Subject: enclosed linear axis for our handling machines

Hello,

We build small handling and dispensing machines and need an enclosed linear axis with a driven carriage. We expect to take 600 a year. It lies flat, carries 50 kg, travels 625 mm at up to 0.8 m/s and must push with 2 kN at peak. Position should be true within 0.05 mm over any 300 mm. We want 1,500 km of travel, even reckoned at full thrust.

The machine frame fixes the width at 110 mm and the length over the end faces at 850 mm. Height may be 55 mm at most and mass 11 kg. Our clamps need a groove in each side, 5 mm wide, 4 mm deep, centred 9 mm above the base. Our magnetic switches need a slot in each side with a 3 mm mouth, 46 mm above the base.

Our 750 W servo (3,000 rpm, 7.2 N·m peak) sits in line at one end. Its coupling takes a plain 11 mm h7 shaft standing 32 mm out. Its housing needs a 40 H7 pilot, 2.5 mm deep, and four M6 on 46 x 33 mm. Our load plate uses eight M6, in two rows 64 mm apart at 30 mm pitch, and two 5 H7 dowels 64 mm apart across the middle.

The air is dry and dusty, at 5 to 40 °C. People will press on the top with a hand, say 50 N, and no metal may rub when they do. If control fails, the loaded carriage may hit its end at full speed without metal striking metal. Greasing should need one point, reached from the side, and seals must be changeable with the axis in the machine.

We assume you have the usual milling, turning, grinding, sheet metal, moulding and casting, with suppliers for extrusions, forgings, guides, drives, bearings and seals.

Regards

The designer's answer:

Heights are measured from the base, and "drive" and "idle" name the two ends.

**1. What the numbers demand**

- 0.8 m/s at 3,000 rpm (50 turns a second) means 16 mm of travel per motor turn, if nothing sits between them.
- At 16 mm a turn and 90 % efficiency, 2 kN needs 2,000 x 0.016 / (2π x 0.9) = 5.7 N·m. The servo peaks at 7.2 N·m.
- The servo's continuous torque is 750 W / 314 rad/s = 2.4 N·m, or about 850 N of thrust. So 2 kN is a peak rating.
- Thrust at the carriage face, 25.5 mm above the screw, tips the carriage with 51 N·m.
- A run-in at 0.8 m/s carries 17 J in 52 kg of load and carriage. Screw and motor rotor bring this to an estimated 23 J.

**2. Screw or belt**

A belt on a 40 mm pulley moves 126 mm a turn and needs 40 N·m for 2 kN. That calls for a reducer of about 8:1 and a right-angle drive, where the motor must sit in line. A ball screw of 16 mm lead couples directly. A 10 mm lead would need 4,800 rpm, and a 20 mm lead takes 7.1 N·m, which leaves 0.1 N·m in hand.

The screw is 16 mm across, class 5, with a preloaded nut. With the carriage at the drive end, 648 mm of screw lie free between nut and idle bearing. With a 13.2 mm root and hinged ends, whirling starts near 3,800 rpm, and 80 % of that is 3,040 rpm. With the carriage at the idle end, 740 mm lie free. Hinged, they would whirl near 2,900 rpm, so the drive-end bearings must hold the screw as if clamped, which gives about 4,500 rpm. This has to be tested.

**3. Fitting guides and screw under 55 mm**

One rail under the screw stacks a 5 mm floor, a 24 mm guide and a 32 mm nut flange: 61 mm before any load plate. Two size 15 rails beside the screw solve this. The rail seats lie at 10.5 mm, the block tops at 34.5 and the carriage face at 50.

The rails stand 64 mm apart, and the nut's 48 mm flange passes between them. Each rail has two blocks, 58 mm apart. The tipping moment puts 51 / 0.058 / 2 = 440 N on each block and the load 123 N, against about 11 kN dynamic rating.

**4. Spending 850 mm of length**

The length divides as 625 stroke + 135 carriage + 2 x 10 overrun + 2 x 35 end blocks. The buffers must therefore hide inside other pieces. The drive-end buffer meets a bay in the carriage. The idle-end buffer meets the nut's flange, which then dips into a well in the idle block.

The buffers are polyurethane rings, 32 x 18 x 20 mm, of 95 Shore A. They should stop 23 J in about 5 mm with about 11 kN. Metal would meet only after 10 mm.

**5. Keeping dust out of a moving slot**

Bellows folded to a tenth of the stroke need 63 mm at each end, and there are 10. Instead, a fixed cover closes the middle. The carriage reaches out through two 15.5 mm gaps on 14 mm ribs. A polyurethane strip, 18 x 1 mm, closes each gap, with its edges in grooves of cover and body.

Each strip is fixed to both ends of the carriage. It runs round a 9 mm roller in each end block and returns between carriage and blocks. Drawing both rollers out by 3.8 mm stretches it 1 %, and each roller keeps 2.5 mm for later. The roller pockets open upwards under screwed caps, so strips change with the end blocks in place.

**6. A hand on the cover**

The cover is 48.5 x 7 mm aluminium (I = 1,380 mm⁴). Over 780 mm with hinged ends, 50 N bends it 50 x 780³ / (48 x 69,000 x 1,380) = 5.2 mm, and only 1.3 mm lie between it and the carriage. Doubling I takes a section of 8.8 mm and still leaves 2.6 mm of bend, twice that gap.

So the support travels. Four acetal glides in the carriage stand 1 mm proud of its deck, 0.3 mm under the cover. A pressed cover lands on them and stays about 0.9 mm off the metal. Away from the carriage, the screw lies 9.3 mm below.

**7. Holding the screw**

- **Drive end:** two 60° bearings, 12 x 32 x 10, back to back, take thrust both ways. At 12 kN dynamic they last (12 / 2)³ = 216 million turns, or 3,450 km.
- **Locknut thread:** M12 x 0.75 has an 11.2 mm core and passes over the 11 mm shaft. M12 x 1 would not.
- **Idle end:** a 608 bearing slides in its bore. From 5 to 40 °C, 800 mm of aluminium and steel differ by 800 x 11e-6 x 35 = 0.3 mm.
- **Growth of the screw:** from 20 to 40 °C, 300 mm of screw grow by 300 x 12e-6 x 20 = 0.07 mm, more than the 0.05 allowed. The controller can take this out of the travel if it knows the screw's temperature. The screw's class leaves 0.05 - 0.023 = 0.027 mm for an error there, or 0.027 / (300 x 12e-6) = 7.5 K, less whatever the guides add. The nut's friction warms the screw above the body, so a sensor on the body may read too low. Where to measure has to be worked out, and tested with a warm screw, before release; the model that follows has no sensor.
- **Nut:** it has 0.4 mm of play in its seat and centres itself at the idle end. Its four screws are then tightened through holes in the idle block.

**8. One grease point**

The blocks are out of reach, so one nipple on the carriage feeds a gallery to the nut and all four blocks. It stands behind an 8 mm hole in the side wall at the idle end of the stroke. A 0.5 mm orifice at each outlet, longer at the nut, keeps the near outlets from taking everything.

**9. Making it**

- **Body, cover, carriage:** 6063-T6 extrusions. Body and cover each use nearly 500 m a year, which carries the dies. The body's grooves and slots come from the die, while the carriage is machined from all six sides.
- **End blocks:** 6061-T6, milled, with bearing seat, dowel holes and inner face from one holding.
- **Retainer, spacer, locknut:** C45 steel, milled or turned, blackened.
- **Roller holders:** moulded acetal, 2,400 a year. Rollers and glides are turned from acetal rod.
- **Strip clamps and roller caps:** laser-cut from one 2.5 mm stainless sheet.
- **Buffers:** turned from polyurethane tube.
- **Bought:** guides, screw with nut, bearings, belting, seals, inserts, magnets, nipple and fasteners.

There are no cables in the unit. Magnets in the carriage trip the machine's switches through the wall.

**10. Assembly and service**

1. Press the dowels into the body and screw the first rail against its shoulder.
2. Build the carriage with glides, inserts, grease parts, blocks, screw and nut. Leave the nut screws snug.
3. Run it onto the first rail, push the second rail through its blocks, and tighten that rail beside the carriage as it moves.
4. Fit the drive block with bearings, retainer and buffer; then spacer and locknut.
5. Fit the idle block with its buffer; then bearing, circlip and cap.
6. Centre and tighten the nut, plug the access holes and screw on the cover.
7. Drop in the rollers, thread and clamp the strips, tension them and close the caps.
8. Grease, run the stroke and measure idle torque.

**11. Check against the brief**

| Target | Verdict |
|---|---|
| Stroke 625 mm | met, 10 mm overrun each end |
| 110 wide, 850 long, 55 high | met: 110, 850, 50 |
| 11 kg | about 9.5 kg estimated; to be weighed |
| 50 kg load | met for a centred load with thrust at the carriage face: about 0.6 kN on a block |
| 2 kN peak, 0.8 m/s | thrust met with 5.7 N·m; 3,000 rpm to be tested for whip |
| 0.05 mm in 300 | screw class allows 0.023, but warmth adds 0.07 at 40 °C: missed until the correction in section 7 is worked out; whole axis to be tested |
| 1,500 km at 2 kN | not shown yet: a nut of 10 kN dynamic gives (10 / 2)³ million turns x 16 mm = 2,000 km, but preload shortens this, so the supplier's rating and preload have to be reckoned in; wear of the strips to be tested |
| Run-in without metal contact | to be tested; a servo still pushing with 2 kN adds about 10 J over 5 mm |
| 50 N on the cover | about 0.9 mm left; to be tested |
| Dust, 5 to 40 °C | expansion between screw and body met, 0.3 mm with 1.3 mm free at the sealing cap; sealing to be tested, with 0.75 mm slits beside the ribs and an open grease hole, which needs a plug that the model lacks |
| One grease point | met; the sharing between outlets to be tested |
| Seals changed in place | met, once the load plate and any motor housing that covers the tension screws are off |
| Clamps, switches, motor, load plate | met, at the given sizes, but the shaft's h7 and the load dowels' H7 still have to be written into the model; the magnets' reach to the switches to be tested |

Weak spots that remain:

- Whip leaves almost no speed in reserve. If the test shows it, the screw needs a 20 mm lead, which turns at only 2,400 rpm but leaves 0.1 N·m in hand; a thicker nut would not fit between the blocks.
- The cover bears a passing press; it is no shelf.
- A load plate wider than 79.5 mm reaches over the body and clears it by only 0.5 mm. The buyer must be asked how wide his is.
- The upper end screws have 1 mm of body under their threads, and the rail screws' drill leaves 1.6 mm above the base, less at its point. Whether the end screws hold the idle block against the 11 kN of a run-in is still to be calculated.
- The screw can be driven backwards, so an upright axis would need a motor brake.

design.py (build123d, millimetres) builds the pieces and their assembly, and ends with product, the parts list, where each made piece names the folder of its shop programs. Its other words: bodies: what moves as one, the first standing still; joins: how the copies of a body hold; joints: a tree, each at 0 in the pose drawn; flexible: thin and springy; stops: copies that meet at the end of a range; couples: gears, screws, belts and cables; order: each copy with the way it comes from, and how far; show: about six seconds of the product at work; stands: false if it is held, hung or bolted down; mounted: what a wall, door or bench holds; in_place: wound, tied or threaded where it sits; yearly: how many are made in a year; spec: the ratings, loads, sizes and flows of such a product; aside: pushed off its place meanwhile; tools: tool points with their payload; unit: two parts of one bought reducer or screw; tolerances: datums, sizes and fits that matter, by piece. Part 1 of 2:

FILE: design.py
"""Ball screw linear axis, 110 wide and 850 long: 16 x 16 screw, two size 15 rails, four runner blocks."""
import math

from build123d import *


# ---- Main sizes. Heights (_H) run from the base towards the carriage; depths in an end block from its inner face.
LENGTH, WIDTH, HEIGHT = 850, 110, 50
HEAD_L = 35
BODY_L = LENGTH - 2 * HEAD_L
AXIS_H = 24.5
STROKE, LEAD = 625, 16
GAP = 0.5  # running room between carriage and frame

# ---- Metric threads: pitch and clearance hole
PITCH = {3: 0.5, 4: 0.7, 5: 0.8, 6: 1, 8: 1}  # M8 is the fine thread of the inserts
CLEAR = {3: 3.4, 4: 4.5, 5: 5.5}
SINK_D = 6.72  # head of ISO 10642 M3
HEAD_ROOM_D = 6.2  # round the head of ISO 4762 or ISO 7380 M3
LEAD_IN, SMALL_LEAD_IN, THREAD_SINK, REAM_ROOM = 0.5, 0.3, 0.2, 0.6

# ---- Guides: size 15 ball rails NS15 with low blocks NS15AL
RAIL_Y, SEAT_H = 32, 10.5
RAIL_W, RAIL_T, RAIL_L = 15, 12.5, BODY_L - 4
RAIL_PITCH, RAIL_HOLES, RAIL_BORE_D, RAIL_BORE_DEPTH = 60, 13, 7.5, 5.3
RAIL_X = [(k - (RAIL_HOLES - 1) / 2) * RAIL_PITCH for k in range(RAIL_HOLES)]
RAIL_SCREW_L = 14  # enters the body by 1.7 diameters
RAIL_TAP = RAIL_SCREW_L - (RAIL_T - RAIL_BORE_DEPTH) + 1.5 * PITCH[4]
BLOCK_W, BLOCK_T, BLOCK_L, BLOCK_STEEL_L, BLOCK_LIFT = 34, 24, 56.8, 40, 4.6
BLOCK_HOLES, BLOCK_TAP = 26, 6
WIPER_T, RETURN_CAP_INSET = 2, 0.2
PORT_REACH, PORT_DROP, ORIFICE_D, ORIFICE_L = 23.2, 5, 0.5, 3  # grease port in the side of a return cap
BLOCK_X = (-32, 26)  # on the carriage
PLATE_H = SEAT_H + BLOCK_T

# ---- Sealing strips, their rollers, tensioners and clamps
STRIP_W, STRIP_T = 18, 1
GUIDE_PLAY, GUIDE_LIP = 0.3, 1.4
ROLLER_D, ROLLER_L, ROLLER_BORE, ROLLER_EDGE = 9, 18.4, 3.2, 0.3
ROLLER_H = PLATE_H + GUIDE_PLAY + STRIP_T + ROLLER_D / 2
ROLLER_DEPTH, TAKE_UP = 8.5, 3.8  # a strip is clamped slack; drawing both its rollers out by TAKE_UP stretches it 1 %
PIN_D, PIN_L = 3, 22
STRIP_H = ROLLER_H + ROLLER_D / 2  # underside of the outer run
GUIDE_LOW_H, GUIDE_HIGH_H = STRIP_H - GUIDE_PLAY, STRIP_H + STRIP_T + GUIDE_PLAY
LANE_IN, LANE_OUT = RAIL_Y - STRIP_W / 2 - GAP, RAIL_Y + STRIP_W / 2 + GAP
POCKET_W, POCKET_T, POCKET_DEPTH, POCKET_R = 23, 12, 19.5, 2.5  # leaves each roller 2.5 more for retensioning
HOLDER_PLAY, HOLDER_WALL, HOLDER_R, HOLDER_DRAFT, HOLDER_HOLE = 0.1, 2, 0.8, 0.5, 3.1
HOLDER_REACH, CHEEK_W, CHEEK_NOSE = 8.5, 5.6, 3  # from the web's back to the pin; cheeks narrow enough to pass the nut's flange
BOSS_D, BOSS_L, BOSS_HOLE_D = 6.2, 6, 7
TENSION_SCREW_L, TENSION_HEAD_DEPTH = 14, 4
SHEET_T, SHEET_R = 2.5, 1  # clamps and roller caps
LID_PLAY, TAB_W, TAB_END, TAB_R, TAB_SCREW_DEPTH, TAB_TAP = 0.2, 12, 32.5, 3.2, 28, 6.2  # the roller cap and its tab
CLAMP_L, CLAMP_W, CLAMP_HEEL, CLAMP_PLAY, CLAMP_TAP = 16, 13, 10, 0.25, 5.5
BED_L, CLAMP_BITE = 13, 0.2  # only the clamp's heel rests on metal; its screw passes through a hole punched in the strip
CLAMP_H = STRIP_H + STRIP_T - CLAMP_BITE

# ---- Body
BODY_H = 49.5
RELIEF_W, RELIEF_DEPTH = 37, 0.3
GROOVE_H, GROOVE_W, GROOVE_DEPTH = 9, 5, 4
SLOT_H, SLOT_W = 46, 3
SLOT_ROOM_W, SLOT_LIP, SLOT_DEPTH = 4.4, 1.4, 3.5
SLOT_NOTCH_D, SLOT_NOTCH_DEPTH, SLOT_NOTCH_X = 5, 2, (-298, -200, -115, 93, 298)
GREASE_HOLE_D, GREASE_HOLE_X, GREASE_HOLE_H, GREASE_HOLE_DEPTH = 8, BODY_L / 2 - 22, 37, 7
WALL_Y, BULB_H, BULB_Y = 50, 41, 42.5
FLOOR_H, FLOOR_Y, SHOULDER_Y, SHOULDER_H = 5.5, 17, 21.7, 12
SEAT_Y, GUTTER_H, LEDGE_Y, LEDGE_H = 39, 9, 47.5, 14
RAIL_FLOAT = 0.3  # room for the second rail to follow the carriage
STOCK = 0.5  # left on the extrusions where they are milled
EDGE_R = 0.5

# ---- End blocks
HEAD_LOW_H, HEAD_T, HEAD_EDGE, HEAD_CHAMFER = RELIEF_DEPTH, 48.5, 0.5, 1
HEAD_TOP_H = HEAD_LOW_H + HEAD_T
END_SCREW_Y, END_SCREW_RISE, RECESS_Y = 47.5, 20, 42
END_SCREW_TAP, RECESS_R = 12.5, 4
LOW_RECESS_H, LOW_RECESS_DEPTH, HIGH_RECESS_H, HIGH_RECESS_DEPTH = 9, 6, 40, 9.5
NOTCH_L, NOTCH_R = 9, 2.5
LOW_NOTCH_W, HIGH_NOTCH_H = 9.5, 41
DOWEL_D, DOWEL_L, DOWEL_Y, DOWEL_H, DOWEL_DEPTH = 4, 12, 32, 5, 7
DOWEL_SLIP, DOWEL_PRESS, DOWEL_SLOT = 0.02, 0.02, 1.5
PILOT_D, PILOT_DEPTH = 40, 2.5  # centres the motor's bell housing
MOTOR_HOLES, MOTOR_TAP = (46, 33), 12
ACCESS_D, ACCESS_HEAD_D, ACCESS_HEAD_T, ACCESS_PLUG_L = 6, 8.5, 1.2, 5  # a straight key reaches the nut's screws through these

# ---- Cover
COVER_T, COVER_PLAY, COVER_END_PLAY = 7, 0.2, 0.8
TONGUE_W, TONGUE_L, TONGUE_T, TONGUE_R = 30, 20, 4, 4
COVER_SCREW_Y, COVER_SCREW_DEPTH, COVER_TAP = 10, 12, 4.8
COVER_SLOT, COVER_HEAD_DEPTH = 2, 1.8  # the slots take up the lengths of cover and body

# ---- Carriage
CARRIAGE_L, CARRIAGE_W = 135, 98
RIB_W, RIB_GAP = 14, 0.75
DECK_H = BULB_H - GAP
RETURN_H = ROLLER_H - ROLLER_D / 2 + GUIDE_PLAY  # roof over the strip's return run
KEEL_H, KEEL_CHAMFER, KEEL_HOLE_D, KEEL_R = 7.5, 6.5, 18, 3.2
KEEL_Y = RAIL_Y - BLOCK_W / 2
NUT_LUG_L, STOP_BAY_W, STOP_BAY_R = 12, 43, 6.2
BLOCK_SCREW_H, BLOCK_BORE_D = 37.5, 8
INSERT_D, INSERT_L, INSERT_SUNK, INSERT_TAP, INSERT_X = 8, 8, 0.3, 9.8, (-45, -15, 15, 45)
LOAD_PIN_D, LOAD_PIN_DEPTH = 5, 8
MAGNET_D, MAGNET_T, MAGNET_X, MAGNET_PLAY, MAGNET_SUNK = 4, 3, -56, 0.1, 0.2  # trips the switches of the side slots through the wall
MAGNET_H = (PLATE_H + DECK_H) / 2
GAP_IN, GAP_OUT = RAIL_Y - RIB_W / 2 - RIB_GAP, RAIL_Y + RIB_W / 2 + RIB_GAP

# ---- Cover glides: a pair at each end of the carriage's deck carries the cover between the end blocks, and keeps it off deck and nut
GLIDE_D, GLIDE_T, GLIDE_PRESS = 8, 4, 0.08
GLIDE_X, GLIDE_Y = (-55, 62), 19  # on the carriage, clear of the grease passages
GLIDE_SEAT_D = GLIDE_D - GLIDE_PRESS
GLIDE_SEAT_H = HEAD_TOP_H - COVER_T - GUIDE_PLAY - GLIDE_T  # the cover lands on the glides before its guides press on the strips' ends

# ---- Grease: one nipple feeds a gallery, and this the nut and all four blocks, each through an orifice of its own
NIPPLE_X = GREASE_HOLE_X - STROKE / 2
NIPPLE_H, NIPPLE_D, NIPPLE_T, NIPPLE_L, NIPPLE_TAP = 38.3, 4.5, 1.6, 3.5, 4.5
NIPPLE_BAY_W, NIPPLE_BAY_DEPTH, NIPPLE_BAY_R = 11, 2.5, 2.2
NIPPLE_AT = Location((NIPPLE_X, CARRIAGE_W / 2 - NIPPLE_BAY_DEPTH, NIPPLE_H), (-90, 0, 0))
GALLERY_D, GALLERY_Y, GALLERY_H = 3, 11.5, 37.2  # a void of the extrusion
PASSAGE_D, INLET_L, BRANCH_ANGLE, BRANCH_OVER = 2.5, 34.5, 30, 0.5
NUT_ORIFICE_L = 5  # longer than those of the blocks, since the nut lies next to the nipple
PLUG_D, PLUG_L, PLUG_SUNK, PLUG_TAP = 4, 4, 0.3, 5.4
SEAL_BORE, SEAL_CORD, SEAL_SEAT_D, SEAL_SEAT_DEPTH = 2.5, 1.5, 5.6, 1  # squeezed by a fifth
PORT_X, PORT_H = (BLOCK_X[0] + PORT_REACH, BLOCK_X[1] - PORT_REACH), PLATE_H - PORT_DROP

# ---- Ball screw 16 x 16 and its nut
SHAFT_D, SHAFT_L = 11, 32
SCREW_D, ROOT_D, THREAD_TURNS = 16, 13.2, 50  # two starts
THREAD_START = -BODY_L / 2 - 2  # from here the tracks run on under the idle buffer
NUT_D, NUT_L, NUT_ROOM, NUT_TAP = 28, 48, 1, 8.6
NUT_PLAY = 0.4  # lets the nut centre itself on the screw's bearings
FLANGE_D, FLANGE_FLATS, FLANGE_T, FLANGE_PCD, FLANGE_ANGLE = 48, 32, 10, 38, 22.5
FLANGE_BORE_D, FLANGE_BORE_DEPTH = 9, 5.2
FLANGE_HOLES = [(sy * FLANGE_PCD / 2 * math.cos(math.radians(FLANGE_ANGLE)), sz * FLANGE_PCD / 2 * math.sin(math.radians(FLANGE_ANGLE)))
                for sy in (-1, 1) for sz in (-1, 1)]

# ---- Fixed bearing: two 60 degree screw support bearings 7602012 back to back, 12 kN dynamic each way
FIXED_BORE, FIXED_D, FIXED_W, FIXED_RACE_D, FIXED_DEPTH = 12, 32, 10, 20.5, 7.5
FIXED_END = FIXED_DEPTH + 2 * FIXED_W
ABUTMENT_D = 27
RETAINER_W, RETAINER_B, RETAINER_T, RETAINER_R, RETAINER_PLAY = 38.5, 36, 6.5, 4.5, 0.2
RETAINER_HOLES, RETAINER_BORE_D, RETAINER_BORE_DEPTH, RETAINER_TAP, RETAINER_HOLE_D = (29, 26), 7.5, 4.1, 12.4, 17
SPIGOT_L, SPIGOT_PLAY, RETAINER_GAP = 0.8, 0.1, 0.3  # the gap lets the screws clamp the outer rings
RETAINER_DEPTH = FIXED_DEPTH - SPIGOT_L - RETAINER_T
RETAINER_SEAT = RETAINER_DEPTH + RETAINER_T + RETAINER_GAP
SPACER_D, SPACER_BORE, SPACER_T = 19, 12.1, 1.5
LOCKNUT_D, LOCKNUT_T, LOCKNUT_PITCH = 22, 6, 0.75  # the fine thread passes over the input shaft
KEY_HOLE_D, KEY_HOLE_DEPTH, KEY_PCD, KEY_HOLES = 2.5, 3.5, 17, 4  # for a pin socket
THREAD_FROM, THREAD_TO = FIXED_END + 0.5, FIXED_END + SPACER_T + LOCKNUT_T

# ---- Floating bearing 608 2RS, circlip DIN 471, sealing cap
FLOAT_BORE, FLOAT_D, FLOAT_W, FLOAT_RACE_D, FLOAT_DEPTH, FLOAT_PLAY = 8, 22, 7, 12.5, 22.5, 0.02
NECK_D, JOURNAL_L = 11, 10
CLIP_T, CLIP_GROOVE_D, CLIP_GROOVE_W = 0.8, 7.6, 0.9
CAP_T, CAP_SQUEEZE = 4, 0.3  # oversize to DIN 3760

# ---- Buffers of 95 Shore A: they stop the loaded carriage within OVERRUN, where its own end would meet the end block
BUFFER_D, BUFFER_BORE, BUFFER_L = 32, 18, 20
BUFFER_END_D, BUFFER_SQUEEZE = 28, 0.4  # across the nose and the spigot, which is pressed into its seat
BARB_D, BARB_W, BUFFER_GRIP = 28.2, 1.5, 3.5  # undercut that the buffer's end swells into, and the depth of its seat
BUFFER_SEAT_D = BUFFER_END_D - BUFFER_SQUEEZE
BUFFER_CHAMFER = (BUFFER_D - BUFFER_END_D) / 2
OVERRUN = (BODY_L - STROKE - CARRIAGE_L) / 2
DRIVE_BUFFER_DEPTH = BUFFER_GRIP
IDLE_BUFFER_DEPTH = BUFFER_L - OVERRUN + FLANGE_T
STOP_X = -CARRIAGE_L / 2 + BUFFER_L - DRIVE_BUFFER_DEPTH - OVERRUN  # the carriage's face for the drive end's buffer
WELL_W, WELL_T, WELL_R = FLANGE_D + 2 * GAP, FLANGE_FLATS + 2 * GAP, 8.2  # takes the nut's flange and the buffer's bulge
WELL_DEPTH = IDLE_BUFFER_DEPTH - BUFFER_GRIP

SIDES = (-1, 1)
HANG = (Align.CENTER, Align.CENTER, Align.MAX)
STAND = (Align.CENTER, Align.CENTER, Align.MIN)

# ---- Hole patterns
END_SCREWS = [(s * END_SCREW_Y, AXIS_H + t * END_SCREW_RISE) for t in SIDES for s in SIDES]
BLOCK_SCREWS = [(x + i * BLOCK_HOLES / 2, s * RAIL_Y + j * BLOCK_HOLES / 2) for s in SIDES for j in SIDES for x in BLOCK_X for i in SIDES]
COVER_SCREWS = [(s * (BODY_L / 2 + COVER_SCREW_DEPTH), t * COVER_SCREW_Y) for s in SIDES for t in SIDES]
INSERTS = [(x, s * RAIL_Y) for s in SIDES for x in INSERT_X]
GLIDES = [(x, s * GLIDE_Y) for s in SIDES for x in GLIDE_X]
CLAMPS = [(t * (CARRIAGE_L / 2 - CLAMP_L + CLAMP_HEEL), s * RAIL_Y) for s in SIDES for t in SIDES]
PORTS = [Location((x, s * KEEL_Y, PORT_H), (-90 * s, 0, 0)) for s in SIDES for x in PORT_X]
BRANCHES = [port * Pos(0, 0, -SEAL_SEAT_DEPTH) * Rot(-math.copysign(BRANCH_ANGLE, port.position.Y), 0, 0) * Pos(0, 0, SEAL_SEAT_DEPTH) for port in PORTS]
BRANCH_L = SEAL_SEAT_DEPTH + (KEEL_Y - SEAL_SEAT_DEPTH) / math.cos(math.radians(BRANCH_ANGLE)) + BRANCH_OVER
RISERS = [Location((x, GALLERY_Y, KEEL_H), (180, 0, 0)) for x in PORT_X]
PLUGS = [*RISERS, Location((STOP_X, GALLERY_Y, GALLERY_H), (0, -90, 0))]
MAGNETS = [Location((MAGNET_X, s * CARRIAGE_W / 2, MAGNET_H), (-90 * s, 0, 0)) for s in SIDES]


def grid(size):
    """The four corners of a rectangle about the origin."""
    return [(i * size[0] / 2, j * size[1] / 2) for i, j in ((-1, -1), (1, -1), (1, 1), (-1, 1))]


def both_sides(half):
    """A symmetric outline from the corners (y, height, radius) of its right half."""
    return half + [(-y, h, r) for y, h, r in reversed(half)]


def outline(corners, plane=Plane.XY):
    """A sketch through corners (a, b, radius)."""
    with BuildSketch(plane) as sketch:
        Polygon(*[c[:2] for c in corners], align=None)
        for radius in sorted({c[2] for c in corners} - {0}):
            spots = [Vector(a, b) for a, b, r in corners if r == radius]
            fillet([v for v in sketch.vertices() if any((Vector(v) - p).length < 1e-6 for p in spots)], radius)
    return sketch.sketch


def turned(points):
    """The half section (radius, z) of a round piece, to revolve about Z."""
    with BuildSketch(Plane.XZ) as sketch:
        Polygon(*points, align=None)
    return sketch.sketch


def inner(across, h, depth=0.0):
    """A place on an end block's inner side, looking at the body."""
    return Location((across, h, depth), (180, 0, 0))


def core_depth(size, depth):
    """Full depth of the tap drill under a thread of that depth."""
    return depth + 1.5 * PITCH[size] + 0.01


def pilot_drill(d):
    return round(d - 0.2, 1)


def bore(d, depth, lead_in=0.0):
    """A flat-bottomed hole, down from each current location."""
    Cylinder(d / 2, depth, align=HANG, mode=Mode.SUBTRACT)
    if lead_in:
        Cone(d / 2, d / 2 + lead_in, lead_in, align=HANG, mode=Mode.SUBTRACT)


def tapped(size, depth):
    """A blind thread with its tap drill."""
    bore(size, depth, THREAD_SINK)
    bore(size - PITCH[size], core_depth(size, depth))


def reamed(d, depth):
    """A blind reamed hole with its pilot drill."""
    bore(d, depth, LEAD_IN)
    bore(pilot_drill(d), depth + REAM_ROOM)


def buffer_seat(depth):
    """A tight bore with an undercut at its floor."""
    bore(BUFFER_SEAT_D, depth, LEAD_IN)
    with Locations((0, 0, BARB_W - depth)):
        bore(BARB_D, BARB_W)


def body_section(stock=0.0):
    """Corners of the body's profile; the die leaves stock on the rail seats and their shoulders."""
    side, rail_in, r = WIDTH / 2, RAIL_Y - RAIL_W / 2, EDGE_R
    return both_sides([
        (RELIEF_W / 2, RELIEF_DEPTH, 0), (RELIEF_W / 2 + RELIEF_DEPTH, 0, 0), (side, 0, r),
        # groove for the mounting clamps
        (side, GROOVE_H - GROOVE_W / 2, r), (side - GROOVE_DEPTH, GROOVE_H - GROOVE_W / 2, r),
        (side - GROOVE_DEPTH, GROOVE_H + GROOVE_W / 2, r), (side, GROOVE_H + GROOVE_W / 2, r),
        # T-slot for sensor brackets
        (side, SLOT_H - SLOT_W / 2, 0.4), (side - SLOT_LIP, SLOT_H - SLOT_W / 2, 0.3), (side - SLOT_LIP, SLOT_H - SLOT_ROOM_W / 2, 0.3),
        (side - SLOT_DEPTH, SLOT_H - SLOT_ROOM_W / 2, 0.4), (side - SLOT_DEPTH, SLOT_H + SLOT_ROOM_W / 2, 0.4),
        (side - SLOT_LIP, SLOT_H + SLOT_ROOM_W / 2, 0.3), (side - SLOT_LIP, SLOT_H + SLOT_W / 2, 0.3), (side, SLOT_H + SLOT_W / 2, 0.4),
        (side, BODY_H, r), (GAP_OUT, BODY_H, r),
        # guide for the strip's edge
        (GAP_OUT, GUIDE_HIGH_H, 0.4), (LANE_OUT, GUIDE_HIGH_H, 0.4), (LANE_OUT, GUIDE_LOW_H, 0.4), (GAP_OUT, GUIDE_LOW_H, 0.4),
        (GAP_OUT, GUIDE_LOW_H - GUIDE_LIP, r), (BULB_Y, BULB_H, 1), (WALL_Y, BULB_H, r),
        # wall, rail seat and floor
        (WALL_Y, LEDGE_H, r), (LEDGE_Y, LEDGE_H, 1), (LEDGE_Y, GUTTER_H, 1), (SEAT_Y, GUTTER_H, r), (SEAT_Y, SEAT_H + stock, 0),
        (rail_in + stock, SEAT_H + stock, 0), (rail_in + stock, SHOULDER_H, 0), (SHOULDER_Y, SHOULDER_H, 1), (FLOOR_Y, FLOOR_H, 2)])


def make_body():
    with BuildPart() as body:
        extrude(outline(body_section(), Plane.YZ), BODY_L / 2, both=True)
        with Locations((0, RAIL_Y - RAIL_W / 2, SEAT_H)):  # the second rail stands clear of its shoulder
            Box(BODY_L, 2 * RAIL_FLOAT, RAIL_T, align=STAND, mode=Mode.SUBTRACT)
        with Locations(*[(x, s * RAIL_Y, SEAT_H) for x in RAIL_X for s in SIDES]):
            tapped(4, RAIL_TAP)
        for s in SIDES:
            end = Plane((s * BODY_L / 2, 0, 0), x_dir=(0, s, 0), z_dir=(s, 0, 0))
            with Locations(*[end * Pos(y, h) for y, h in END_SCREWS]):
                tapped(5, END_SCREW_TAP)
            with Locations(*[end * Pos(t * DOWEL_Y, DOWEL_H) for t in SIDES]):
                bore(DOWEL_D - DOWEL_PRESS, DOWEL_DEPTH, LEAD_IN)
        wall = Plane((0, WIDTH / 2, 0), x_dir=(-1, 0, 0), z_dir=(0, 1, 0))
        with Locations(wall * Pos(-GREASE_HOLE_X, GREASE_HOLE_H)):
            bore(GREASE_HOLE_D, GREASE_HOLE_DEPTH, LEAD_IN)
        with Locations(*[wall * Pos(-x, SLOT_H) for x in SLOT_NOTCH_X]):
            bore(SLOT_NOTCH_D, SLOT_NOTCH_DEPTH)
    return body.part


def cover_section():
    return both_sides([(GAP_IN, HEAD_TOP_H - COVER_T, EDGE_R), (GAP_IN, GUIDE_LOW_H, 0.4), (LANE_IN, GUIDE_LOW_H, 0.4),
                       (LANE_IN, GUIDE_HIGH_H, 0.4), (GAP_IN, GUIDE_HIGH_H, 0.4), (GAP_IN, HEAD_TOP_H, EDGE_R)])


def cover_plan():
    """Corners of the cover seen from above, with a tongue at each end."""
    shoulder, tip, out = BODY_L / 2 - COVER_END_PLAY, BODY_L / 2 + TONGUE_L, GAP_IN + 1
    half = [(shoulder, -out, 0), (shoulder, -TONGUE_W / 2, TONGUE_R), (tip, -TONGUE_W / 2, TONGUE_R),
            (tip, TONGUE_W / 2, TONGUE_R), (shoulder, TONGUE_W / 2, TONGUE_R), (shoulder, out, 0)]
    return half + [(-x, -y, r) for x, y, r in half]


def make_cover():
    with BuildPart() as cover:
        extrude(outline(cover_section(), Plane.YZ), BODY_L / 2 + TONGUE_L, both=True)
        extrude(outline(cover_plan()), HEIGHT, both=True, mode=Mode.INTERSECT)
        with Locations(*[(s * (BODY_L / 2 - COVER_END_PLAY + TONGUE_L), 0, HEAD_TOP_H - TONGUE_T) for s in SIDES]):
            Box(2 * TONGUE_L, WIDTH, COVER_T, align=HANG, mode=Mode.SUBTRACT)
        for wide, depth in ((HEAD_ROOM_D, COVER_HEAD_DEPTH), (CLEAR[3], TONGUE_T)):
            with BuildSketch(Plane.XY.offset(HEAD_TOP_H)):
                with Locations(*COVER_SCREWS):
                    SlotCenterToCenter(COVER_SLOT, wide)
            extrude(amount=-depth, mode=Mode.SUBTRACT)
    return cover.part


def tongue_seat():
    """Corners (across, depth) of an end block's seat for the cover; its mouth is rounded like the tongue's root."""
    w, deep, mouth = TONGUE_W / 2 + COVER_PLAY, TONGUE_L + COVER_END_PLAY, TONGUE_W / 2 + TONGUE_R + 1
    return both_sides([(w, deep, TONGUE_R), (w, 0, TONGUE_R), (mouth, 0, 0), (mouth, -1, 0)])


def tab_seat(across):
    """Corners (across, depth) of an end block's seat for the tab of a roller cap."""
    w = TAB_W / 2 + LID_PLAY
    return [(across + a, depth, r) for a, depth, r in both_sides([(w, TAB_END + LID_PLAY, TAB_R), (w, POCKET_DEPTH - 1, 0)])]


def head_corners():
    """An end block's outline across the unit, with its long edges broken."""
    side, e = WIDTH / 2, HEAD_EDGE
    return both_sides([(side - e, HEAD_LOW_H, 0), (side, HEAD_LOW_H + e, 0), (side, HEAD_TOP_H - e, 0), (side - e, HEAD_TOP_H, 0)])


def head_blank():
    """What both end blocks share: x across, y the height, z outward from the body."""
    side = WIDTH / 2
    with BuildPart() as head:
        extrude(outline(head_corners()), HEAD_L)
        # corner recesses for the screw heads
        for h, depth, way in ((LOW_RECESS_H, LOW_RECESS_DEPTH, -1), (HIGH_RECESS_H, HIGH_RECESS_DEPTH, 1)):
            with BuildSketch(Plane.XY.offset(HEAD_L)):
                with Locations(*[(s * (RECESS_Y + 10), h + way * 10) for s in SIDES]):
                    RectangleRounded(20, 20, RECESS_R)
            extrude(amount=-depth, mode=Mode.SUBTRACT)
        rim = head.faces().sort_by(Axis.Z)[-1].edges().filter_by(lambda e: e.length > 20)
        chamfer(rim, HEAD_CHAMFER)
        # notches that open the ends of the side grooves
        with BuildSketch():
            with Locations(*[(s * side, GROOVE_H) for s in SIDES]):
                RectangleRounded(2 * GROOVE_DEPTH, LOW_NOTCH_W, NOTCH_R)
            with Locations(*[(s * side, HIGH_NOTCH_H + 10) for s in SIDES]):
                RectangleRounded(2 * SLOT_DEPTH, 20, NOTCH_R)
        extrude(amount=NOTCH_L, mode=Mode.SUBTRACT)
        # pockets for the strip rollers, open to the carriage's side, with the bores of the tension screws
        with BuildSketch():
            with Locations(*[(s * RAIL_Y, ROLLER_H + POCKET_T / 2) for s in SIDES]):
                RectangleRounded(POCKET_W, 2 * POCKET_T, POCKET_R)
        extrude(amount=POCKET_DEPTH, mode=Mode.SUBTRACT)
        with Locations(*[inner(s * RAIL_Y, ROLLER_H, POCKET_DEPTH) for s in SIDES]):
            bore(BOSS_HOLE_D, BOSS_L)
        with Locations(*[(s * RAIL_Y, ROLLER_H, HEAD_L) for s in SIDES]):
            CounterBoreHole(CLEAR[3] / 2, HEAD_ROOM_D / 2, TENSION_HEAD_DEPTH)
        with Locations(*END_SCREWS):
            Hole(CLEAR[5] / 2)
        # one dowel locates the block, the other clocks it in a slot
        with Locations(inner(DOWEL_Y, DOWEL_H)):
            reamed(DOWEL_D + DOWEL_SLIP, DOWEL_DEPTH)
        with BuildSketch():
            with Locations((-DOWEL_Y, DOWEL_H)):
                SlotCenterToCenter(DOWEL_SLOT, DOWEL_D + DOWEL_SLIP)
        extrude(amount=DOWEL_DEPTH, mode=Mode.SUBTRACT)
        chamfer(head.edges(Select.LAST).group_by(Axis.Z)[0], LEAD_IN)
        # seats and threads for the cover and the roller caps
        top = Plane.XZ.offset(-HEAD_TOP_H)
        extrude(outline(tongue_seat(), top), TONGUE_T, dir=(0, -1, 0), mode=Mode.SUBTRACT)
        with Locations(*[Location((s * COVER_SCREW_Y, HEAD_TOP_H - TONGUE_T, COVER_SCREW_DEPTH), (-90, 0, 0)) for s in SIDES]):
            tapped(3, COVER_TAP)
        for s in SIDES:
            extrude(outline(tab_seat(s * RAIL_Y), top), SHEET_T, dir=(0, -1, 0), mode=Mode.SUBTRACT)
        with Locations(*[Location((s * RAIL_Y, HEAD_TOP_H - SHEET_T, TAB_SCREW_DEPTH), (-90, 0, 0)) for s in SIDES]):
            tapped(3, TAB_TAP)
    return head.part


def make_drive_end_block():
    blank = head_blank()
    with BuildPart() as head:
        add(blank)
        with BuildSketch():  # seat of the retainer
            with Locations((0, AXIS_H)):
                RectangleRounded(RETAINER_W + 2 * RETAINER_PLAY, RETAINER_B + 2 * RETAINER_PLAY, RETAINER_R)
        extrude(amount=RETAINER_SEAT, mode=Mode.SUBTRACT)
        chamfer(head.edges(Select.LAST).group_by(Axis.Z)[0], SMALL_LEAD_IN)
        with Locations(inner(0, AXIS_H, RETAINER_SEAT)):
            bore(FIXED_D, FIXED_END - RETAINER_SEAT, LEAD_IN)
            bore(ABUTMENT_D, HEAD_L)
        with Locations(*[inner(a, AXIS_H + b, RETAINER_SEAT) for a, b in grid(RETAINER_HOLES)]):
            tapped(4, RETAINER_TAP)
        with Locations((0, AXIS_H, HEAD_L)):
            bore(PILOT_D, PILOT_DEPTH, LEAD_IN)
        with Locations(*[(a, AXIS_H + b, HEAD_L) for a, b in grid(MOTOR_HOLES)]):
            tapped(6, MOTOR_TAP)
    return head.part


def make_idle_end_block():
    blank = head_blank()
    with BuildPart() as head:
        add(blank)
        with BuildSketch():  # well for the nut's flange
            with Locations((0, AXIS_H)):
                RectangleRounded(WELL_W, WELL_T, WELL_R)
        extrude(amount=WELL_DEPTH, mode=Mode.SUBTRACT)
        with Locations(inner(0, AXIS_H, WELL_DEPTH)):
            buffer_seat(BUFFER_GRIP)
        with Locations((0, AXIS_H, HEAD_L)):
            bore(FLOAT_D + FLOAT_PLAY, HEAD_L, LEAD_IN)
        with Locations(*[(a, AXIS_H + b, HEAD_L) for a, b in FLANGE_HOLES]):
            CounterBoreHole(ACCESS_D / 2, ACCESS_HEAD_D / 2, ACCESS_HEAD_T, HEAD_L - WELL_DEPTH)
    return head.part


def carriage_section(stock=0.0):
    """Corners of the carriage's profile; the die leaves stock on the ribs and under the wings."""
    rib_in, rib_out, side, r = RAIL_Y - RIB_W / 2, RAIL_Y + RIB_W / 2, CARRIAGE_W / 2, EDGE_R
    return both_sides([
        (LANE_IN - KEEL_CHAMFER, KEEL_H, 1), (LANE_IN, KEEL_H + KEEL_CHAMFER, 1), (LANE_IN, RETURN_H, r), (LANE_OUT, RETURN_H, r),
        (LANE_OUT, PLATE_H - stock, 0), (side, PLATE_H - stock, 0), (side, DECK_H, r), (rib_out, DECK_H, r),
        (rib_out, HEIGHT + stock, 0), (rib_in, HEIGHT + stock, 0), (rib_in, DECK_H, r)])


def stop_bay():
    """Corners of the bay in the carriage's drive end, where the buffer strikes and bulges."""
    out = -CARRIAGE_L / 2 - 1
    return [(out, -STOP_BAY_W / 2, 0), (STOP_X, -STOP_BAY_W / 2, STOP_BAY_R), (STOP_X, STOP_BAY_W / 2, STOP_BAY_R), (out, STOP_BAY_W / 2, 0)]


def make_carriage():
    end, lug = CARRIAGE_L / 2, CARRIAGE_L / 2 - NUT_LUG_L
    with BuildPart() as carriage:
        extrude(outline(carriage_section(), Plane.YZ), end, both=True)
        # up to the nut's lug the keel is cut back to two shoulders, which set the blocks in line
        with BuildSketch():
            with Locations(*[(lug - end, s * (KEEL_Y + RAIL_W / 2)) for s in SIDES]):
                RectangleRounded(CARRIAGE_L, RAIL_W, KEEL_R)
        extrude(amount=PLATE_H, mode=Mode.SUBTRACT)
        extrude(outline(stop_bay()), HEIGHT, dir=(0, 0, 1), mode=Mode.SUBTRACT)
        # each end of a rib steps down to a seat for the clamp's heel and a bed for the strip
        for length, h in ((CLAMP_L + CLAMP_PLAY, CLAMP_H), (BED_L, STRIP_H)):
            with Locations(*[(s * end, 0, h) for s in SIDES]):
                Box(2 * length, CARRIAGE_W, HEIGHT, align=STAND, mode=Mode.SUBTRACT)
        with Locations(*[(x, y, STRIP_H) for x, y in CLAMPS]):
            tapped(3, CLAMP_TAP)
        # holes for the runner blocks; the outer counterbores open to the side
        with Locations(*[(x, y, HEIGHT) for x, y in BLOCK_SCREWS]):
            bore(CLEAR[4], HEIGHT - PLATE_H)
        with BuildSketch(Plane.XY.offset(BLOCK_SCREW_H)):
            with Locations(*[(x, y) for x, y in BLOCK_SCREWS if abs(y) < RAIL_Y]):
                Circle(BLOCK_BORE_D / 2)
            with Locations(*[(x, y + math.copysign(BLOCK_BORE_D / 2, y)) for x, y in BLOCK_SCREWS if abs(y) > RAIL_Y]):
                SlotOverall(2 * BLOCK_BORE_D, BLOCK_BORE_D, rotation=90)
        extrude(amount=HEIGHT, mode=Mode.SUBTRACT)
        # the load's threads and dowel holes
        with Locations(*[(x, y, HEIGHT) for x, y in INSERTS]):
            tapped(INSERT_D, INSERT_TAP)
        with Locations(*[(0, s * RAIL_Y, HEIGHT) for s in SIDES]):
            reamed(LOAD_PIN_D, LOAD_PIN_DEPTH)
        # seats of the cover glides
        with Locations(*[(x, y, DECK_H) for x, y in GLIDES]):
            bore(GLIDE_SEAT_D, DECK_H - GLIDE_SEAT_H, SMALL_LEAD_IN)
        # seat of the nut
        face = Plane.YZ.offset(end)
        with Locations(face * Pos(0, AXIS_H)):
            bore(KEEL_HOLE_D, CARRIAGE_L)
            bore(NUT_D + NUT_PLAY, NUT_L - FLANGE_T + NUT_ROOM, LEAD_IN)
        with Locations(*[face * Pos(y, AXIS_H + z) for y, z in FLANGE_HOLES]):
            tapped(5, NUT_TAP)
        with Locations(*MAGNETS):
            bore(MAGNET_D + MAGNET_PLAY, MAGNET_T + MAGNET_SUNK)
        # the nipple feeds the gallery, which opens on the nut's flange
        with BuildSketch(Plane.XY.offset(PLATE_H)):
            with Locations((NIPPLE_X, CARRIAGE_W / 2)):
                RectangleRounded(NIPPLE_BAY_W, 2 * NIPPLE_BAY_DEPTH, NIPPLE_BAY_R)
        extrude(amount=HEIGHT, mode=Mode.SUBTRACT)
        with Locations(NIPPLE_AT):
            bore(3, NIPPLE_TAP)
            bore(PASSAGE_D, INLET_L)
        with Locations(face * Pos(GALLERY_Y, GALLERY_H)):
            bore(GALLERY_D, CARRIAGE_L)
        # each riser joins the gallery to two branches, which meet over the screw and end at the ports of two blocks
        with Locations(*RISERS):
            bore(PLUG_D - PITCH[PLUG_D], GALLERY_H - KEEL_H)
        with Locations(*PLUGS):
            tapped(PLUG_D, PLUG_TAP)
        with Locations(*PORTS):
            bore(SEAL_SEAT_D, SEAL_SEAT_DEPTH)
        with Locations(*BRANCHES):
            bore(PASSAGE_D, BRANCH_L)
    return carriage.part


def make_cover_glide():  # alike at both ends
    with BuildPart() as glide:
        Cylinder(GLIDE_D / 2, GLIDE_T, align=STAND)
        chamfer(glide.edges().filter_by(GeomType.CIRCLE), LEAD_IN)
    return glide.part


def make_bearing_retainer():
    with BuildPart() as retainer:
        with BuildSketch():
            RectangleRounded(RETAINER_W, RETAINER_B, RETAINER_R)
        extrude(amount=RETAINER_T)
        with BuildSketch(Plane.XY.offset(RETAINER_T)):  # the spigot bears on the outer ring only
            Circle((FIXED_D - SPIGOT_PLAY) / 2)
            Circle(ABUTMENT_D / 2, mode=Mode.SUBTRACT)
        extrude(amount=SPIGOT_L)
        chamfer(retainer.faces().sort_by(Axis.Z)[-1].outer_wire().edges(), SMALL_LEAD_IN)
        Hole(RETAINER_HOLE_D / 2)
        with Locations(inner(0, 0)):
            buffer_seat(DRIVE_BUFFER_DEPTH - RETAINER_DEPTH)
        with Locations(*[inner(a, b) for a, b in grid(RETAINER_HOLES)]):
            CounterBoreHole(CLEAR[4] / 2, RETAINER_BORE_D / 2, RETAINER_BORE_DEPTH)
    return retainer.part


def ring(outside, inside, width, edge=0.0):
    with BuildPart() as part:
        with BuildSketch():
            Circle(outside / 2)
            Circle(inside / 2, mode=Mode.SUBTRACT)
        extrude(amount=width)
        if edge:
            chamfer(part.edges().filter_by(GeomType.CIRCLE), edge)
    return part.part


def make_spacer():
    with BuildPart() as spacer:
        Cylinder(SPACER_D / 2, SPACER_T, align=STAND)
        with Locations((0, 0, SPACER_T)):
            bore(SPACER_BORE, SPACER_T, SMALL_LEAD_IN)
    return spacer.part


def make_locknut():  # its top bears on the spacer
    with BuildPart() as nut:
        Cylinder(LOCKNUT_D / 2, LOCKNUT_T, align=STAND)
        chamfer(nut.edges().filter_by(GeomType.CIRCLE), SMALL_LEAD_IN)
        with Locations((0, 0, LOCKNUT_T)):
            bore(FIXED_BORE, LOCKNUT_T, THREAD_SINK)
        with PolarLocations(KEY_PCD / 2, KEY_HOLES):
            Cylinder(KEY_HOLE_D / 2, KEY_HOLE_DEPTH, align=STAND, mode=Mode.SUBTRACT)
    return nut.part


def make_buffer():  # z runs from the nose to the spigot
    with BuildPart() as buffer:
        Cylinder(BUFFER_D / 2, BUFFER_L - BUFFER_GRIP, align=STAND)
        chamfer(buffer.edges().sort_by(Axis.Z)[0], BUFFER_CHAMFER)
        Cylinder(BUFFER_END_D / 2, BUFFER_L, align=STAND)
        Hole(BUFFER_BORE / 2)
    return buffer.part


def clamp_corners():
    """The clamp's outline about its screw; its toe points along x."""
    return [(CLAMP_L / 2 - CLAMP_HEEL + a, b, SHEET_R) for a, b in grid((CLAMP_L, CLAMP_W))]


def roller_cap_corners():
    """The roller cap's outline about its screw; y runs towards the body."""
    wide, front, back = POCKET_W / 2 - LID_PLAY, TAB_SCREW_DEPTH - LID_PLAY, TAB_SCREW_DEPTH - POCKET_DEPTH + LID_PLAY
    return both_sides([(TAB_W / 2, TAB_SCREW_DEPTH - TAB_END, TAB_R), (TAB_W / 2, back, EDGE_R), (wide, back, SHEET_R), (wide, front, SHEET_R)])


def screwed_plate(corners):
    """A piece of sheet, countersunk for one M3 screw at its origin."""
    with BuildPart() as plate:
        extrude(outline(corners), SHEET_T)
        with Locations((0, 0, SHEET_T)):
            CounterSinkHole(CLEAR[3] / 2, SINK_D / 2, 2 * SHEET_T, 90)
    return plate.part


def make_strip_clamp():
    return screwed_plate(clamp_corners())


def make_roller_cap():
    return screwed_plate(roller_cap_corners())


def make_strip_roller():
    with BuildPart() as roller:
        Cylinder(ROLLER_D / 2, ROLLER_L)
        chamfer(roller.edges().filter_by(GeomType.CIRCLE), ROLLER_EDGE)
        Hole(ROLLER_BORE / 2)
    return roller.part


def make_roller_holder():  # a fork that slides in its pocket; the tension screw draws it by the boss behind its web
    wide, high, lane = POCKET_W - 2 * HOLDER_PLAY, POCKET_T - 2 * HOLDER_PLAY, LANE_OUT - LANE_IN - 2 * HOLDER_PLAY
    with BuildPart() as holder:
        with BuildSketch():
            RectangleRounded(wide, high, POCKET_R)
        extrude(amount=HOLDER_WALL, taper=HOLDER_DRAFT)
        with BuildSketch():
            with Locations(*[(s * (wide + lane) / 4, 0) for s in SIDES]):
                Rectangle((wide - lane) / 2, CHEEK_W)
        extrude(amount=HOLDER_REACH + CHEEK_NOSE, taper=HOLDER_DRAFT)
        roots = holder.edges().filter_by_position(Axis.Z, HOLDER_WALL - 0.01, HOLDER_WALL + 0.01)
        fillet(roots.filter_by(lambda e: abs(e.center().Y) < CHEEK_W / 2), HOLDER_R)
        with BuildSketch():
            Circle(BOSS_D / 2)
        extrude(amount=-BOSS_L, taper=HOLDER_DRAFT)
        fillet(holder.faces().filter_by(Plane.XY).group_by(Axis.Z)[1][0].inner_wires()[0].edges(), EDGE_R)
        with Locations(Location((0, 0, HOLDER_REACH), (0, 90, 0))):
            Cylinder(HOLDER_HOLE / 2, POCKET_W, mode=Mode.SUBTRACT)
        with Locations(inner(0, 0, -BOSS_L)):
            bore(3, BOSS_L + HOLDER_WALL, THREAD_SINK)
    return holder.part


# ---- Bought parts
def make_sealing_strip():  # flat belting, cut 1 % short and punched, from one end of a rib round both rollers to the other
    span = BODY_L + 2 * ROLLER_DEPTH
    with BuildPart() as strip:
        with BuildSketch(Plane.XZ):
            SlotCenterToCenter(span, ROLLER_D + 2 * STRIP_T)
            SlotCenterToCenter(span, ROLLER_D, mode=Mode.SUBTRACT)
            Rectangle(CARRIAGE_L - 2 * BED_L + GAP, ROLLER_D, align=(Align.CENTER, Align.MIN), mode=Mode.SUBTRACT)
        extrude(amount=STRIP_W / 2, both=True)
        with Locations(*[(x, 0, ROLLER_D) for x, _ in CLAMPS[:2]]):
            bore(CLEAR[3], ROLLER_D)
    return strip.part


def rail_section(play=0.0):
    """The rail's outline with its four ball tracks."""
    w, t = RAIL_W / 2 + play, RAIL_T + play
    return both_sides([(w - 0.5, 0, 0), (w, 0.5, 0), (w, 4, 0), (w - 1.5, 5.5, 1.5), (w - 1.5, 7.5 - play, 1.5), (w, 9 - play, 0),
                       (w, t - 1.5, 0), (w - 1.5, t, 0)])


def make_rail():
    with BuildPart() as rail:
        extrude(outline(rail_section(), Plane.YZ), RAIL_L / 2, both=True)
        chamfer([e for end in rail.faces().filter_by(Axis.X) for e in end.edges()], SMALL_LEAD_IN)
        with Locations(*[(x, 0, RAIL_T) for x in RAIL_X]):
            CounterBoreHole(CLEAR[4] / 2, RAIL_BORE_D / 2, RAIL_BORE_DEPTH)
    return rail.part


def make_runner_block():  # steel body, return caps and wipers; both side ports of one cap are opened
    tall = BLOCK_T - BLOCK_LIFT
    with BuildPart() as block:
        with Locations((0, 0, BLOCK_LIFT)):
            Box(BLOCK_STEEL_L, BLOCK_W, tall, align=STAND)
            Box(BLOCK_L - 2 * WIPER_T, BLOCK_W - 2 * RETURN_CAP_INSET, tall - 0.8, align=STAND)
            Box(BLOCK_L, BLOCK_W - 3, tall - 1.6, align=STAND)
        extrude(outline(rail_section(0.05), Plane.YZ), BLOCK_L, both=True, mode=Mode.SUBTRACT)
        with Locations(*[(a, b, BLOCK_T) for a, b in grid((BLOCK_HOLES, BLOCK_HOLES))]):
            bore(4, BLOCK_TAP)
        with Locations(*[Location((PORT_REACH, s * (BLOCK_W / 2 - RETURN_CAP_INSET), BLOCK_T - PORT_DROP), (-90 * s, 0, 0)) for s in SIDES]):
            bore(ORIFICE_D, ORIFICE_L)
    return block.part

def make_ball_screw():  # z runs from the middle of the unit towards the idle end
    start, run, c = THREAD_START, THREAD_START + THREAD_TURNS * LEAD, LEAD_IN
    tip, stub, shoulder = (-BODY_L / 2 - depth for depth in (HEAD_L + SHAFT_L, THREAD_TO, FIXED_DEPTH))
    seat = BODY_L / 2 + FLOAT_DEPTH
    groove, tail = seat + FLOAT_W, seat + JOURNAL_L
    with BuildSketch() as section:
        Circle(SCREW_D / 2)
        Rectangle(ROOT_D, 2 * SCREW_D, mode=Mode.INTERSECT)
    turn = Solid.extrude_linear_with_rotation(section.face(), (0, 0, 0), (0, 0, LEAD), 360)
    with BuildPart() as ends:
        revolve(turned([(0, tip), (SHAFT_D / 2 - c, tip), (SHAFT_D / 2, tip + c), (SHAFT_D / 2, stub), (FIXED_BORE / 2, stub + c),
                        (FIXED_BORE / 2, shoulder), (SCREW_D / 2, shoulder), (SCREW_D / 2, start), (0, start)]), Axis.Z)
        revolve(turned([(0, run), (NECK_D / 2, run), (NECK_D / 2, seat), (FLOAT_BORE / 2, seat),
                        (FLOAT_BORE / 2, groove), (CLIP_GROOVE_D / 2, groove), (CLIP_GROOVE_D / 2, groove + CLIP_GROOVE_W),
                        (FLOAT_BORE / 2, groove + CLIP_GROOVE_W), (FLOAT_BORE / 2, tail - c), (FLOAT_BORE / 2 - c, tail), (0, tail)]), Axis.Z)
    turns = [Pos(0, 0, start + k * LEAD) * turn for k in range(THREAD_TURNS)]
    return turns[0].fuse(*turns[1:], *ends.solids(), glue=True)


def make_ball_nut():  # z = 0 is the flange's seat
    with BuildPart() as nut:
        with BuildSketch():
            Circle(FLANGE_D / 2)
            Rectangle(FLANGE_D + 1, FLANGE_FLATS, mode=Mode.INTERSECT)
        extrude(amount=FLANGE_T)
        Cylinder(NUT_D / 2, NUT_L - FLANGE_T, align=HANG)
        chamfer(nut.edges().sort_by(Axis.Z)[0], LEAD_IN)
        Hole(SCREW_D / 2 + 0.05)
        with Locations(*[(a, b, FLANGE_T) for a, b in FLANGE_HOLES]):
            CounterBoreHole(CLEAR[5] / 2, FLANGE_BORE_D / 2, FLANGE_BORE_DEPTH)
        with Locations(inner(GALLERY_Y, GALLERY_H - AXIS_H)):  # grease inlet
            bore(ORIFICE_D, NUT_ORIFICE_L)
    return nut.part


def make_circlip():
    with BuildPart() as clip:
        with BuildSketch():
            with Locations((0, -0.35)):
                Circle(CLIP_GROOVE_D / 2 + 1.15)
            with Locations((-1.7, 5), (1.7, 5)):
                Circle(1.4)
                Circle(0.6, mode=Mode.SUBTRACT)
            Circle(CLIP_GROOVE_D / 2, mode=Mode.SUBTRACT)
            Rectangle(0.8, FLOAT_BORE, align=(Align.CENTER, Align.MIN), mode=Mode.SUBTRACT)
        extrude(amount=CLIP_T)
    return clip.part


def make_sealing_cap():
    with BuildPart() as cap:
        Cylinder((FLOAT_D + CAP_SQUEEZE) / 2, CAP_T, align=HANG)
        chamfer(cap.edges().sort_by(Axis.Z)[0], LEAD_IN)
        with Locations(inner(0, 0, -CAP_T)):
            bore(FLOAT_D - 3, CAP_T - 1.2)
    return cap.part


def make_grease_nipple():  # funnel type; its round head clears the wall however it seats
    with BuildPart() as nipple:
        Cylinder(NIPPLE_D / 2, NIPPLE_T, align=STAND)
        Cylinder(1.5, NIPPLE_L, align=HANG)
        with BuildSketch(Plane.XY.offset(NIPPLE_T)):
            RegularPolygon(1, 6, major_radius=False)
        extrude(amount=-NIPPLE_T, mode=Mode.SUBTRACT)
        with Locations((0, 0, NIPPLE_T)):
            Cone(0.9, 1.7, 0.8, align=HANG, mode=Mode.SUBTRACT)
        Hole(0.6)
    return nipple.part


def make_access_plug():
    with BuildPart() as plug:
        Cylinder((ACCESS_D + CAP_SQUEEZE) / 2, ACCESS_PLUG_L, align=HANG)
        chamfer(plug.edges().sort_by(Axis.Z)[0], LEAD_IN)
        Cylinder((ACCESS_HEAD_D - GAP) / 2, ACCESS_HEAD_T, align=STAND)
        with Locations(inner(0, 0, -ACCESS_PLUG_L)):
            bore(ACCESS_D / 2, ACCESS_PLUG_L)
    return plug.part


def make_port_seal():
    with BuildPart() as seal:
        Torus((SEAL_BORE + SEAL_CORD) / 2, SEAL_CORD / 2)
    return seal.part


def make_switch_magnet():
    with BuildPart() as magnet:
        Cylinder(MAGNET_D / 2, MAGNET_T, align=STAND)
        chamfer(magnet.edges().filter_by(GeomType.CIRCLE), 0.15)
    return magnet.part


def make_thread_insert():
    return ring(INSERT_D, 6, INSERT_L)


def socket_screw(size, length, head, key, socket):
    """head: the half section of the head, from the shank outward and up."""
    tip, top = 0.12 * size, head[-1][1]
    with BuildPart() as screw:
        revolve(turned([(0, -length), (size / 2 - tip, -length), (size / 2, tip - length), *head, (0, top)]), Axis.Z)
        with BuildSketch(Plane.XY.offset(top)):
            RegularPolygon(key / 2, 6, major_radius=False)
        extrude(amount=-socket, mode=Mode.SUBTRACT)
    return screw.part


def cap_screw(size, length, high=None):
    """ISO 4762, or DIN 7984 with its lower head."""
    (across, key), high, edge = {3: (5.5, 2.5), 4: (7, 3), 5: (8.5, 4)}[size], high or size, size / 10
    head = [(size / 2, 0), (across / 2, 0), (across / 2, high - edge), (across / 2 - edge, high)]
    return socket_screw(size, length, head, key if high == size else 2.5, 0.55 * high)


def countersunk_screw(length):
    """ISO 10642 M3."""
    return socket_screw(3, length, [(1.5, -1.86), (SINK_D / 2, 0)], 2, 1.1)


def button_screw(length):
    """ISO 7380 M3."""
    plain = socket_screw(3, length, [(1.5, 0), (2.85, 0), (2.85, 1.65)], 2, 1.1)
    with BuildPart() as screw:
        add(plain)
        with BuildSketch(Plane.XZ):
            with BuildLine():
                RadiusArc((1.15, 1.65), (2.85, 0.25), 3.2)
                Polyline((2.85, 0.25), (2.85, 1.65), (1.15, 1.65))
            make_face()
        revolve(axis=Axis.Z, mode=Mode.SUBTRACT)
    return screw.part


def set_screw(size, length):
    """ISO 4026."""
    return socket_screw(size, length, [(size / 2, 0)], size / 2, 1.5)


def dowel(d, length):
    with BuildPart() as pin:
        Cylinder(d / 2, length, align=STAND)
        chamfer(pin.edges().filter_by(GeomType.CIRCLE), d / 10)
    return pin.part


UNIT = Location((0, 0, HEIGHT), (180, 0, 0))
ENDS = [UNIT * Plane((s * BODY_L / 2, 0, 0), x_dir=(0, s, 0), z_dir=(s, 0, 0)).location for s in SIDES]
DRIVE, IDLE = ENDS
NUT_SEAT = UNIT * Plane.YZ.offset(CARRIAGE_L / 2).location * Pos(0, AXIS_H)
ROLLERS = [(end, s * RAIL_Y) for end in ENDS for s in SIDES]
ROLLER_CAPS = [end * Location((y, HEAD_TOP_H, TAB_SCREW_DEPTH), (-90, 0, 0)) for end, y in ROLLERS]
ACROSS = Rot(0, 90, 0)

if __name__ == "__main__":
    rail, block, strip, roller, holder = make_rail(), make_runner_block(), make_sealing_strip(), make_strip_roller(), make_roller_holder()
    insert, buffer, clamp, roller_cap, glide = make_thread_insert(), make_buffer(), make_strip_clamp(), make_roller_cap(), make_cover_glide()
    seal, magnet, access_plug, grease_plug = make_port_seal(), make_switch_magnet(), make_access_plug(), set_screw(PLUG_D, PLUG_L)
    rail_screw, block_screw, retainer_screw, nut_screw = cap_screw(4, RAIL_SCREW_L), cap_screw(4, 8, 2.8), cap_screw(4, RAIL_SCREW_L), cap_screw(5, 12)
    long_screw, short_screw, tension_screw = cap_screw(5, 40), cap_screw(5, 35), cap_screw(3, TENSION_SCREW_L)
    clamp_screw, tab_screw, cover_screw = countersunk_screw(8), countersunk_screw(6), button_screw(6)
    end_dowel, roller_pin = dowel(DOWEL_D, DOWEL_L), dowel(PIN_D, PIN_L)
    fixed_inner, fixed_outer = ring(FIXED_RACE_D, FIXED_BORE, FIXED_W), ring(FIXED_D, FIXED_RACE_D + 0.2, FIXED_W, 0.3)
    assembly = Compound(children=[
        UNIT * make_body(),  # Body-1
        DRIVE * make_drive_end_block(),  # Drive end block-1
        IDLE * make_idle_end_block(),  # Idle end block-1
        UNIT * make_cover(),  # Cover-1
        UNIT * make_carriage(),  # Carriage-1
        *[UNIT * Pos(0, s * RAIL_Y, SEAT_H) * rail for s in SIDES],  # Rail
        *[UNIT * Pos(x, s * RAIL_Y, SEAT_H + RAIL_T - RAIL_BORE_DEPTH) * rail_screw for s in SIDES for x in RAIL_X],  # Rail screw
        *[UNIT * Pos(x, s * RAIL_Y, SEAT_H) * Rot(0, 0, 180 * (x > 0)) * block for s in SIDES for x in BLOCK_X],  # Runner block
        *[UNIT * Pos(x, y, BLOCK_SCREW_H) * block_screw for x, y in BLOCK_SCREWS],  # Block screw
        *[UNIT * Pos(x, y, HEIGHT - INSERT_SUNK - INSERT_L) * insert for x, y in INSERTS],  # Thread insert
        *[UNIT * Pos(x, y, GLIDE_SEAT_H) * glide for x, y in GLIDES],  # Cover glide
        UNIT * NIPPLE_AT * make_grease_nipple(),  # Grease nipple-1
        *[UNIT * at * Pos(0, 0, -PLUG_SUNK) * grease_plug for at in PLUGS],  # Grease plug
        *[UNIT * at * Pos(0, 0, (RETURN_CAP_INSET - SEAL_SEAT_DEPTH) / 2) * seal for at in PORTS],  # Port seal
        *[UNIT * at * Pos(0, 0, -MAGNET_T - MAGNET_SUNK) * magnet for at in MAGNETS],  # Switch magnet
        UNIT * Pos(0, 0, AXIS_H) * ACROSS * make_ball_screw(),  # Ball screw-1
        NUT_SEAT * make_ball_nut(),  # Ball nut-1
        *[NUT_SEAT * Pos(a, b, FLANGE_T - FLANGE_BORE_DEPTH) * nut_screw for a, b in FLANGE_HOLES],  # Flange screw
        *[DRIVE * Pos(0, AXIS_H, FIXED_DEPTH + k * FIXED_W) * fixed_inner for k in range(2)],  # Fixed bearing inner ring
        *[DRIVE * Pos(0, AXIS_H, FIXED_DEPTH + k * FIXED_W) * fixed_outer for k in range(2)],  # Fixed bearing outer ring
        DRIVE * Pos(0, AXIS_H, RETAINER_DEPTH) * make_bearing_retainer(),  # Bearing retainer-1
        *[DRIVE * inner(a, AXIS_H + b, RETAINER_DEPTH + RETAINER_BORE_DEPTH) * retainer_screw for a, b in grid(RETAINER_HOLES)],  # Retainer screw
        DRIVE * inner(0, AXIS_H, FIXED_END + SPACER_T) * make_spacer(),  # Spacer-1
        DRIVE * inner(0, AXIS_H, THREAD_TO) * make_locknut(),  # Locknut-1
        IDLE * Pos(0, AXIS_H, FLOAT_DEPTH) * ring(FLOAT_RACE_D, FLOAT_BORE, FLOAT_W),  # Floating bearing inner ring-1
        IDLE * Pos(0, AXIS_H, FLOAT_DEPTH) * ring(FLOAT_D, FLOAT_RACE_D + 0.2, FLOAT_W, 0.3),  # Floating bearing outer ring-1
        IDLE * Pos(0, AXIS_H, FLOAT_DEPTH + FLOAT_W + CLIP_GROOVE_W - CLIP_T) * make_circlip(),  # Circlip-1
        IDLE * Pos(0, AXIS_H, HEAD_L) * make_sealing_cap(),  # Sealing cap-1
        *[IDLE * Pos(a, AXIS_H + b, HEAD_L - ACCESS_HEAD_T) * access_plug for a, b in FLANGE_HOLES],  # Access plug
        *[end * Pos(0, AXIS_H, depth - BUFFER_L) * buffer for end, depth in zip(ENDS, (DRIVE_BUFFER_DEPTH, IDLE_BUFFER_DEPTH))],  # Buffer
        *[end * Pos(s * DOWEL_Y, DOWEL_H, -DOWEL_L / 2) * end_dowel for end in ENDS for s in SIDES],  # Dowel
        *[end * Pos(y, h, HEAD_L - LOW_RECESS_DEPTH) * long_screw for end in ENDS for y, h in END_SCREWS[:2]],  # Long end screw
        *[end * Pos(y, h, HEAD_L - HIGH_RECESS_DEPTH) * short_screw for end in ENDS for y, h in END_SCREWS[2:]],  # Short end screw
        *[end * inner(y, ROLLER_H, ROLLER_DEPTH + HOLDER_REACH) * holder for end, y in ROLLERS],  # Roller holder
        *[end * Pos(y, ROLLER_H, ROLLER_DEPTH) * ACROSS * roller for end, y in ROLLERS],  # Strip roller
        *[end * Pos(y - PIN_L / 2, ROLLER_H, ROLLER_DEPTH) * ACROSS * roller_pin for end, y in ROLLERS],  # Roller pin
        *[end * Pos(y, ROLLER_H, HEAD_L - TENSION_HEAD_DEPTH) * tension_screw for end, y in ROLLERS],  # Tension screw
        *[at * Pos(0, 0, -SHEET_T) * roller_cap for at in ROLLER_CAPS],  # Roller cap
        *[at * tab_screw for at in ROLLER_CAPS],  # Roller cap screw
        *[UNIT * Pos(0, s * RAIL_Y, ROLLER_H) * strip for s in SIDES],  # Sealing strip
        *[UNIT * Pos(x, y, CLAMP_H) * Rot(0, 0, 180 * (x < 0)) * clamp for x, y in CLAMPS],  # Strip clamp
        *[UNIT * Pos(x, y, CLAMP_H + SHEET_T) * clamp_screw for x, y in CLAMPS],  # Clamp screw
        *[UNIT * Pos(x, y, HEAD_TOP_H - COVER_HEAD_DEPTH) * cover_screw for x, y in COVER_SCREWS],  # Cover screw
    ])


def copies(name, count, first=1):
    return [f"{name}-{k}" for k in range(first, first + count)]


def thread(male, d, pitch, start, end):
    return {"male": male, "d": d, "pitch": pitch, "from": list(start), "to": list(end)}


def made(folder, material, finish):
    return {"folder": folder, "material": material, "finish": finish}


def put(names, way=None, travel=30):
    return {"put": [names] if isinstance(names, str) else names, **({"from": way, "travel": travel} if way else {})}


AXIS_Z = HEIGHT - AXIS_H
LEFT, RIGHT, BELOW, ABOVE, FRONT, BACK = [-1, 0, 0], [1, 0, 0], [0, 0, -1], [0, 0, 1], [0, -1, 0], [0, 1, 0]
THRUST, PAYLOAD = 2000, 50
TURNS = 360 * STROKE / 2 / LEAD
ROLLER_RATIO = math.degrees(2 / (ROLLER_D + STRIP_T))
GUIDE = f"profile rail guide size 15 (NS15 rail 776 long, NS15AL blocks with side grease ports of {ORIFICE_D}, preloaded)"
BALL_SCREW = f"ball screw 16x16 class 5, machined ends, with preloaded flange nut, grease orifice {ORIFICE_D} by {NUT_ORIFICE_L}"
FIXED_BEARING = "angular contact ball bearing for screw drives 7602012 2RS 12x32x10, 60 degrees, matched pair"
HEAD_DATUMS = [[DOWEL_Y, AXIS_H, 0], [DOWEL_Y + (DOWEL_D + DOWEL_SLIP) / 2, DOWEL_H, DOWEL_DEPTH / 2]]
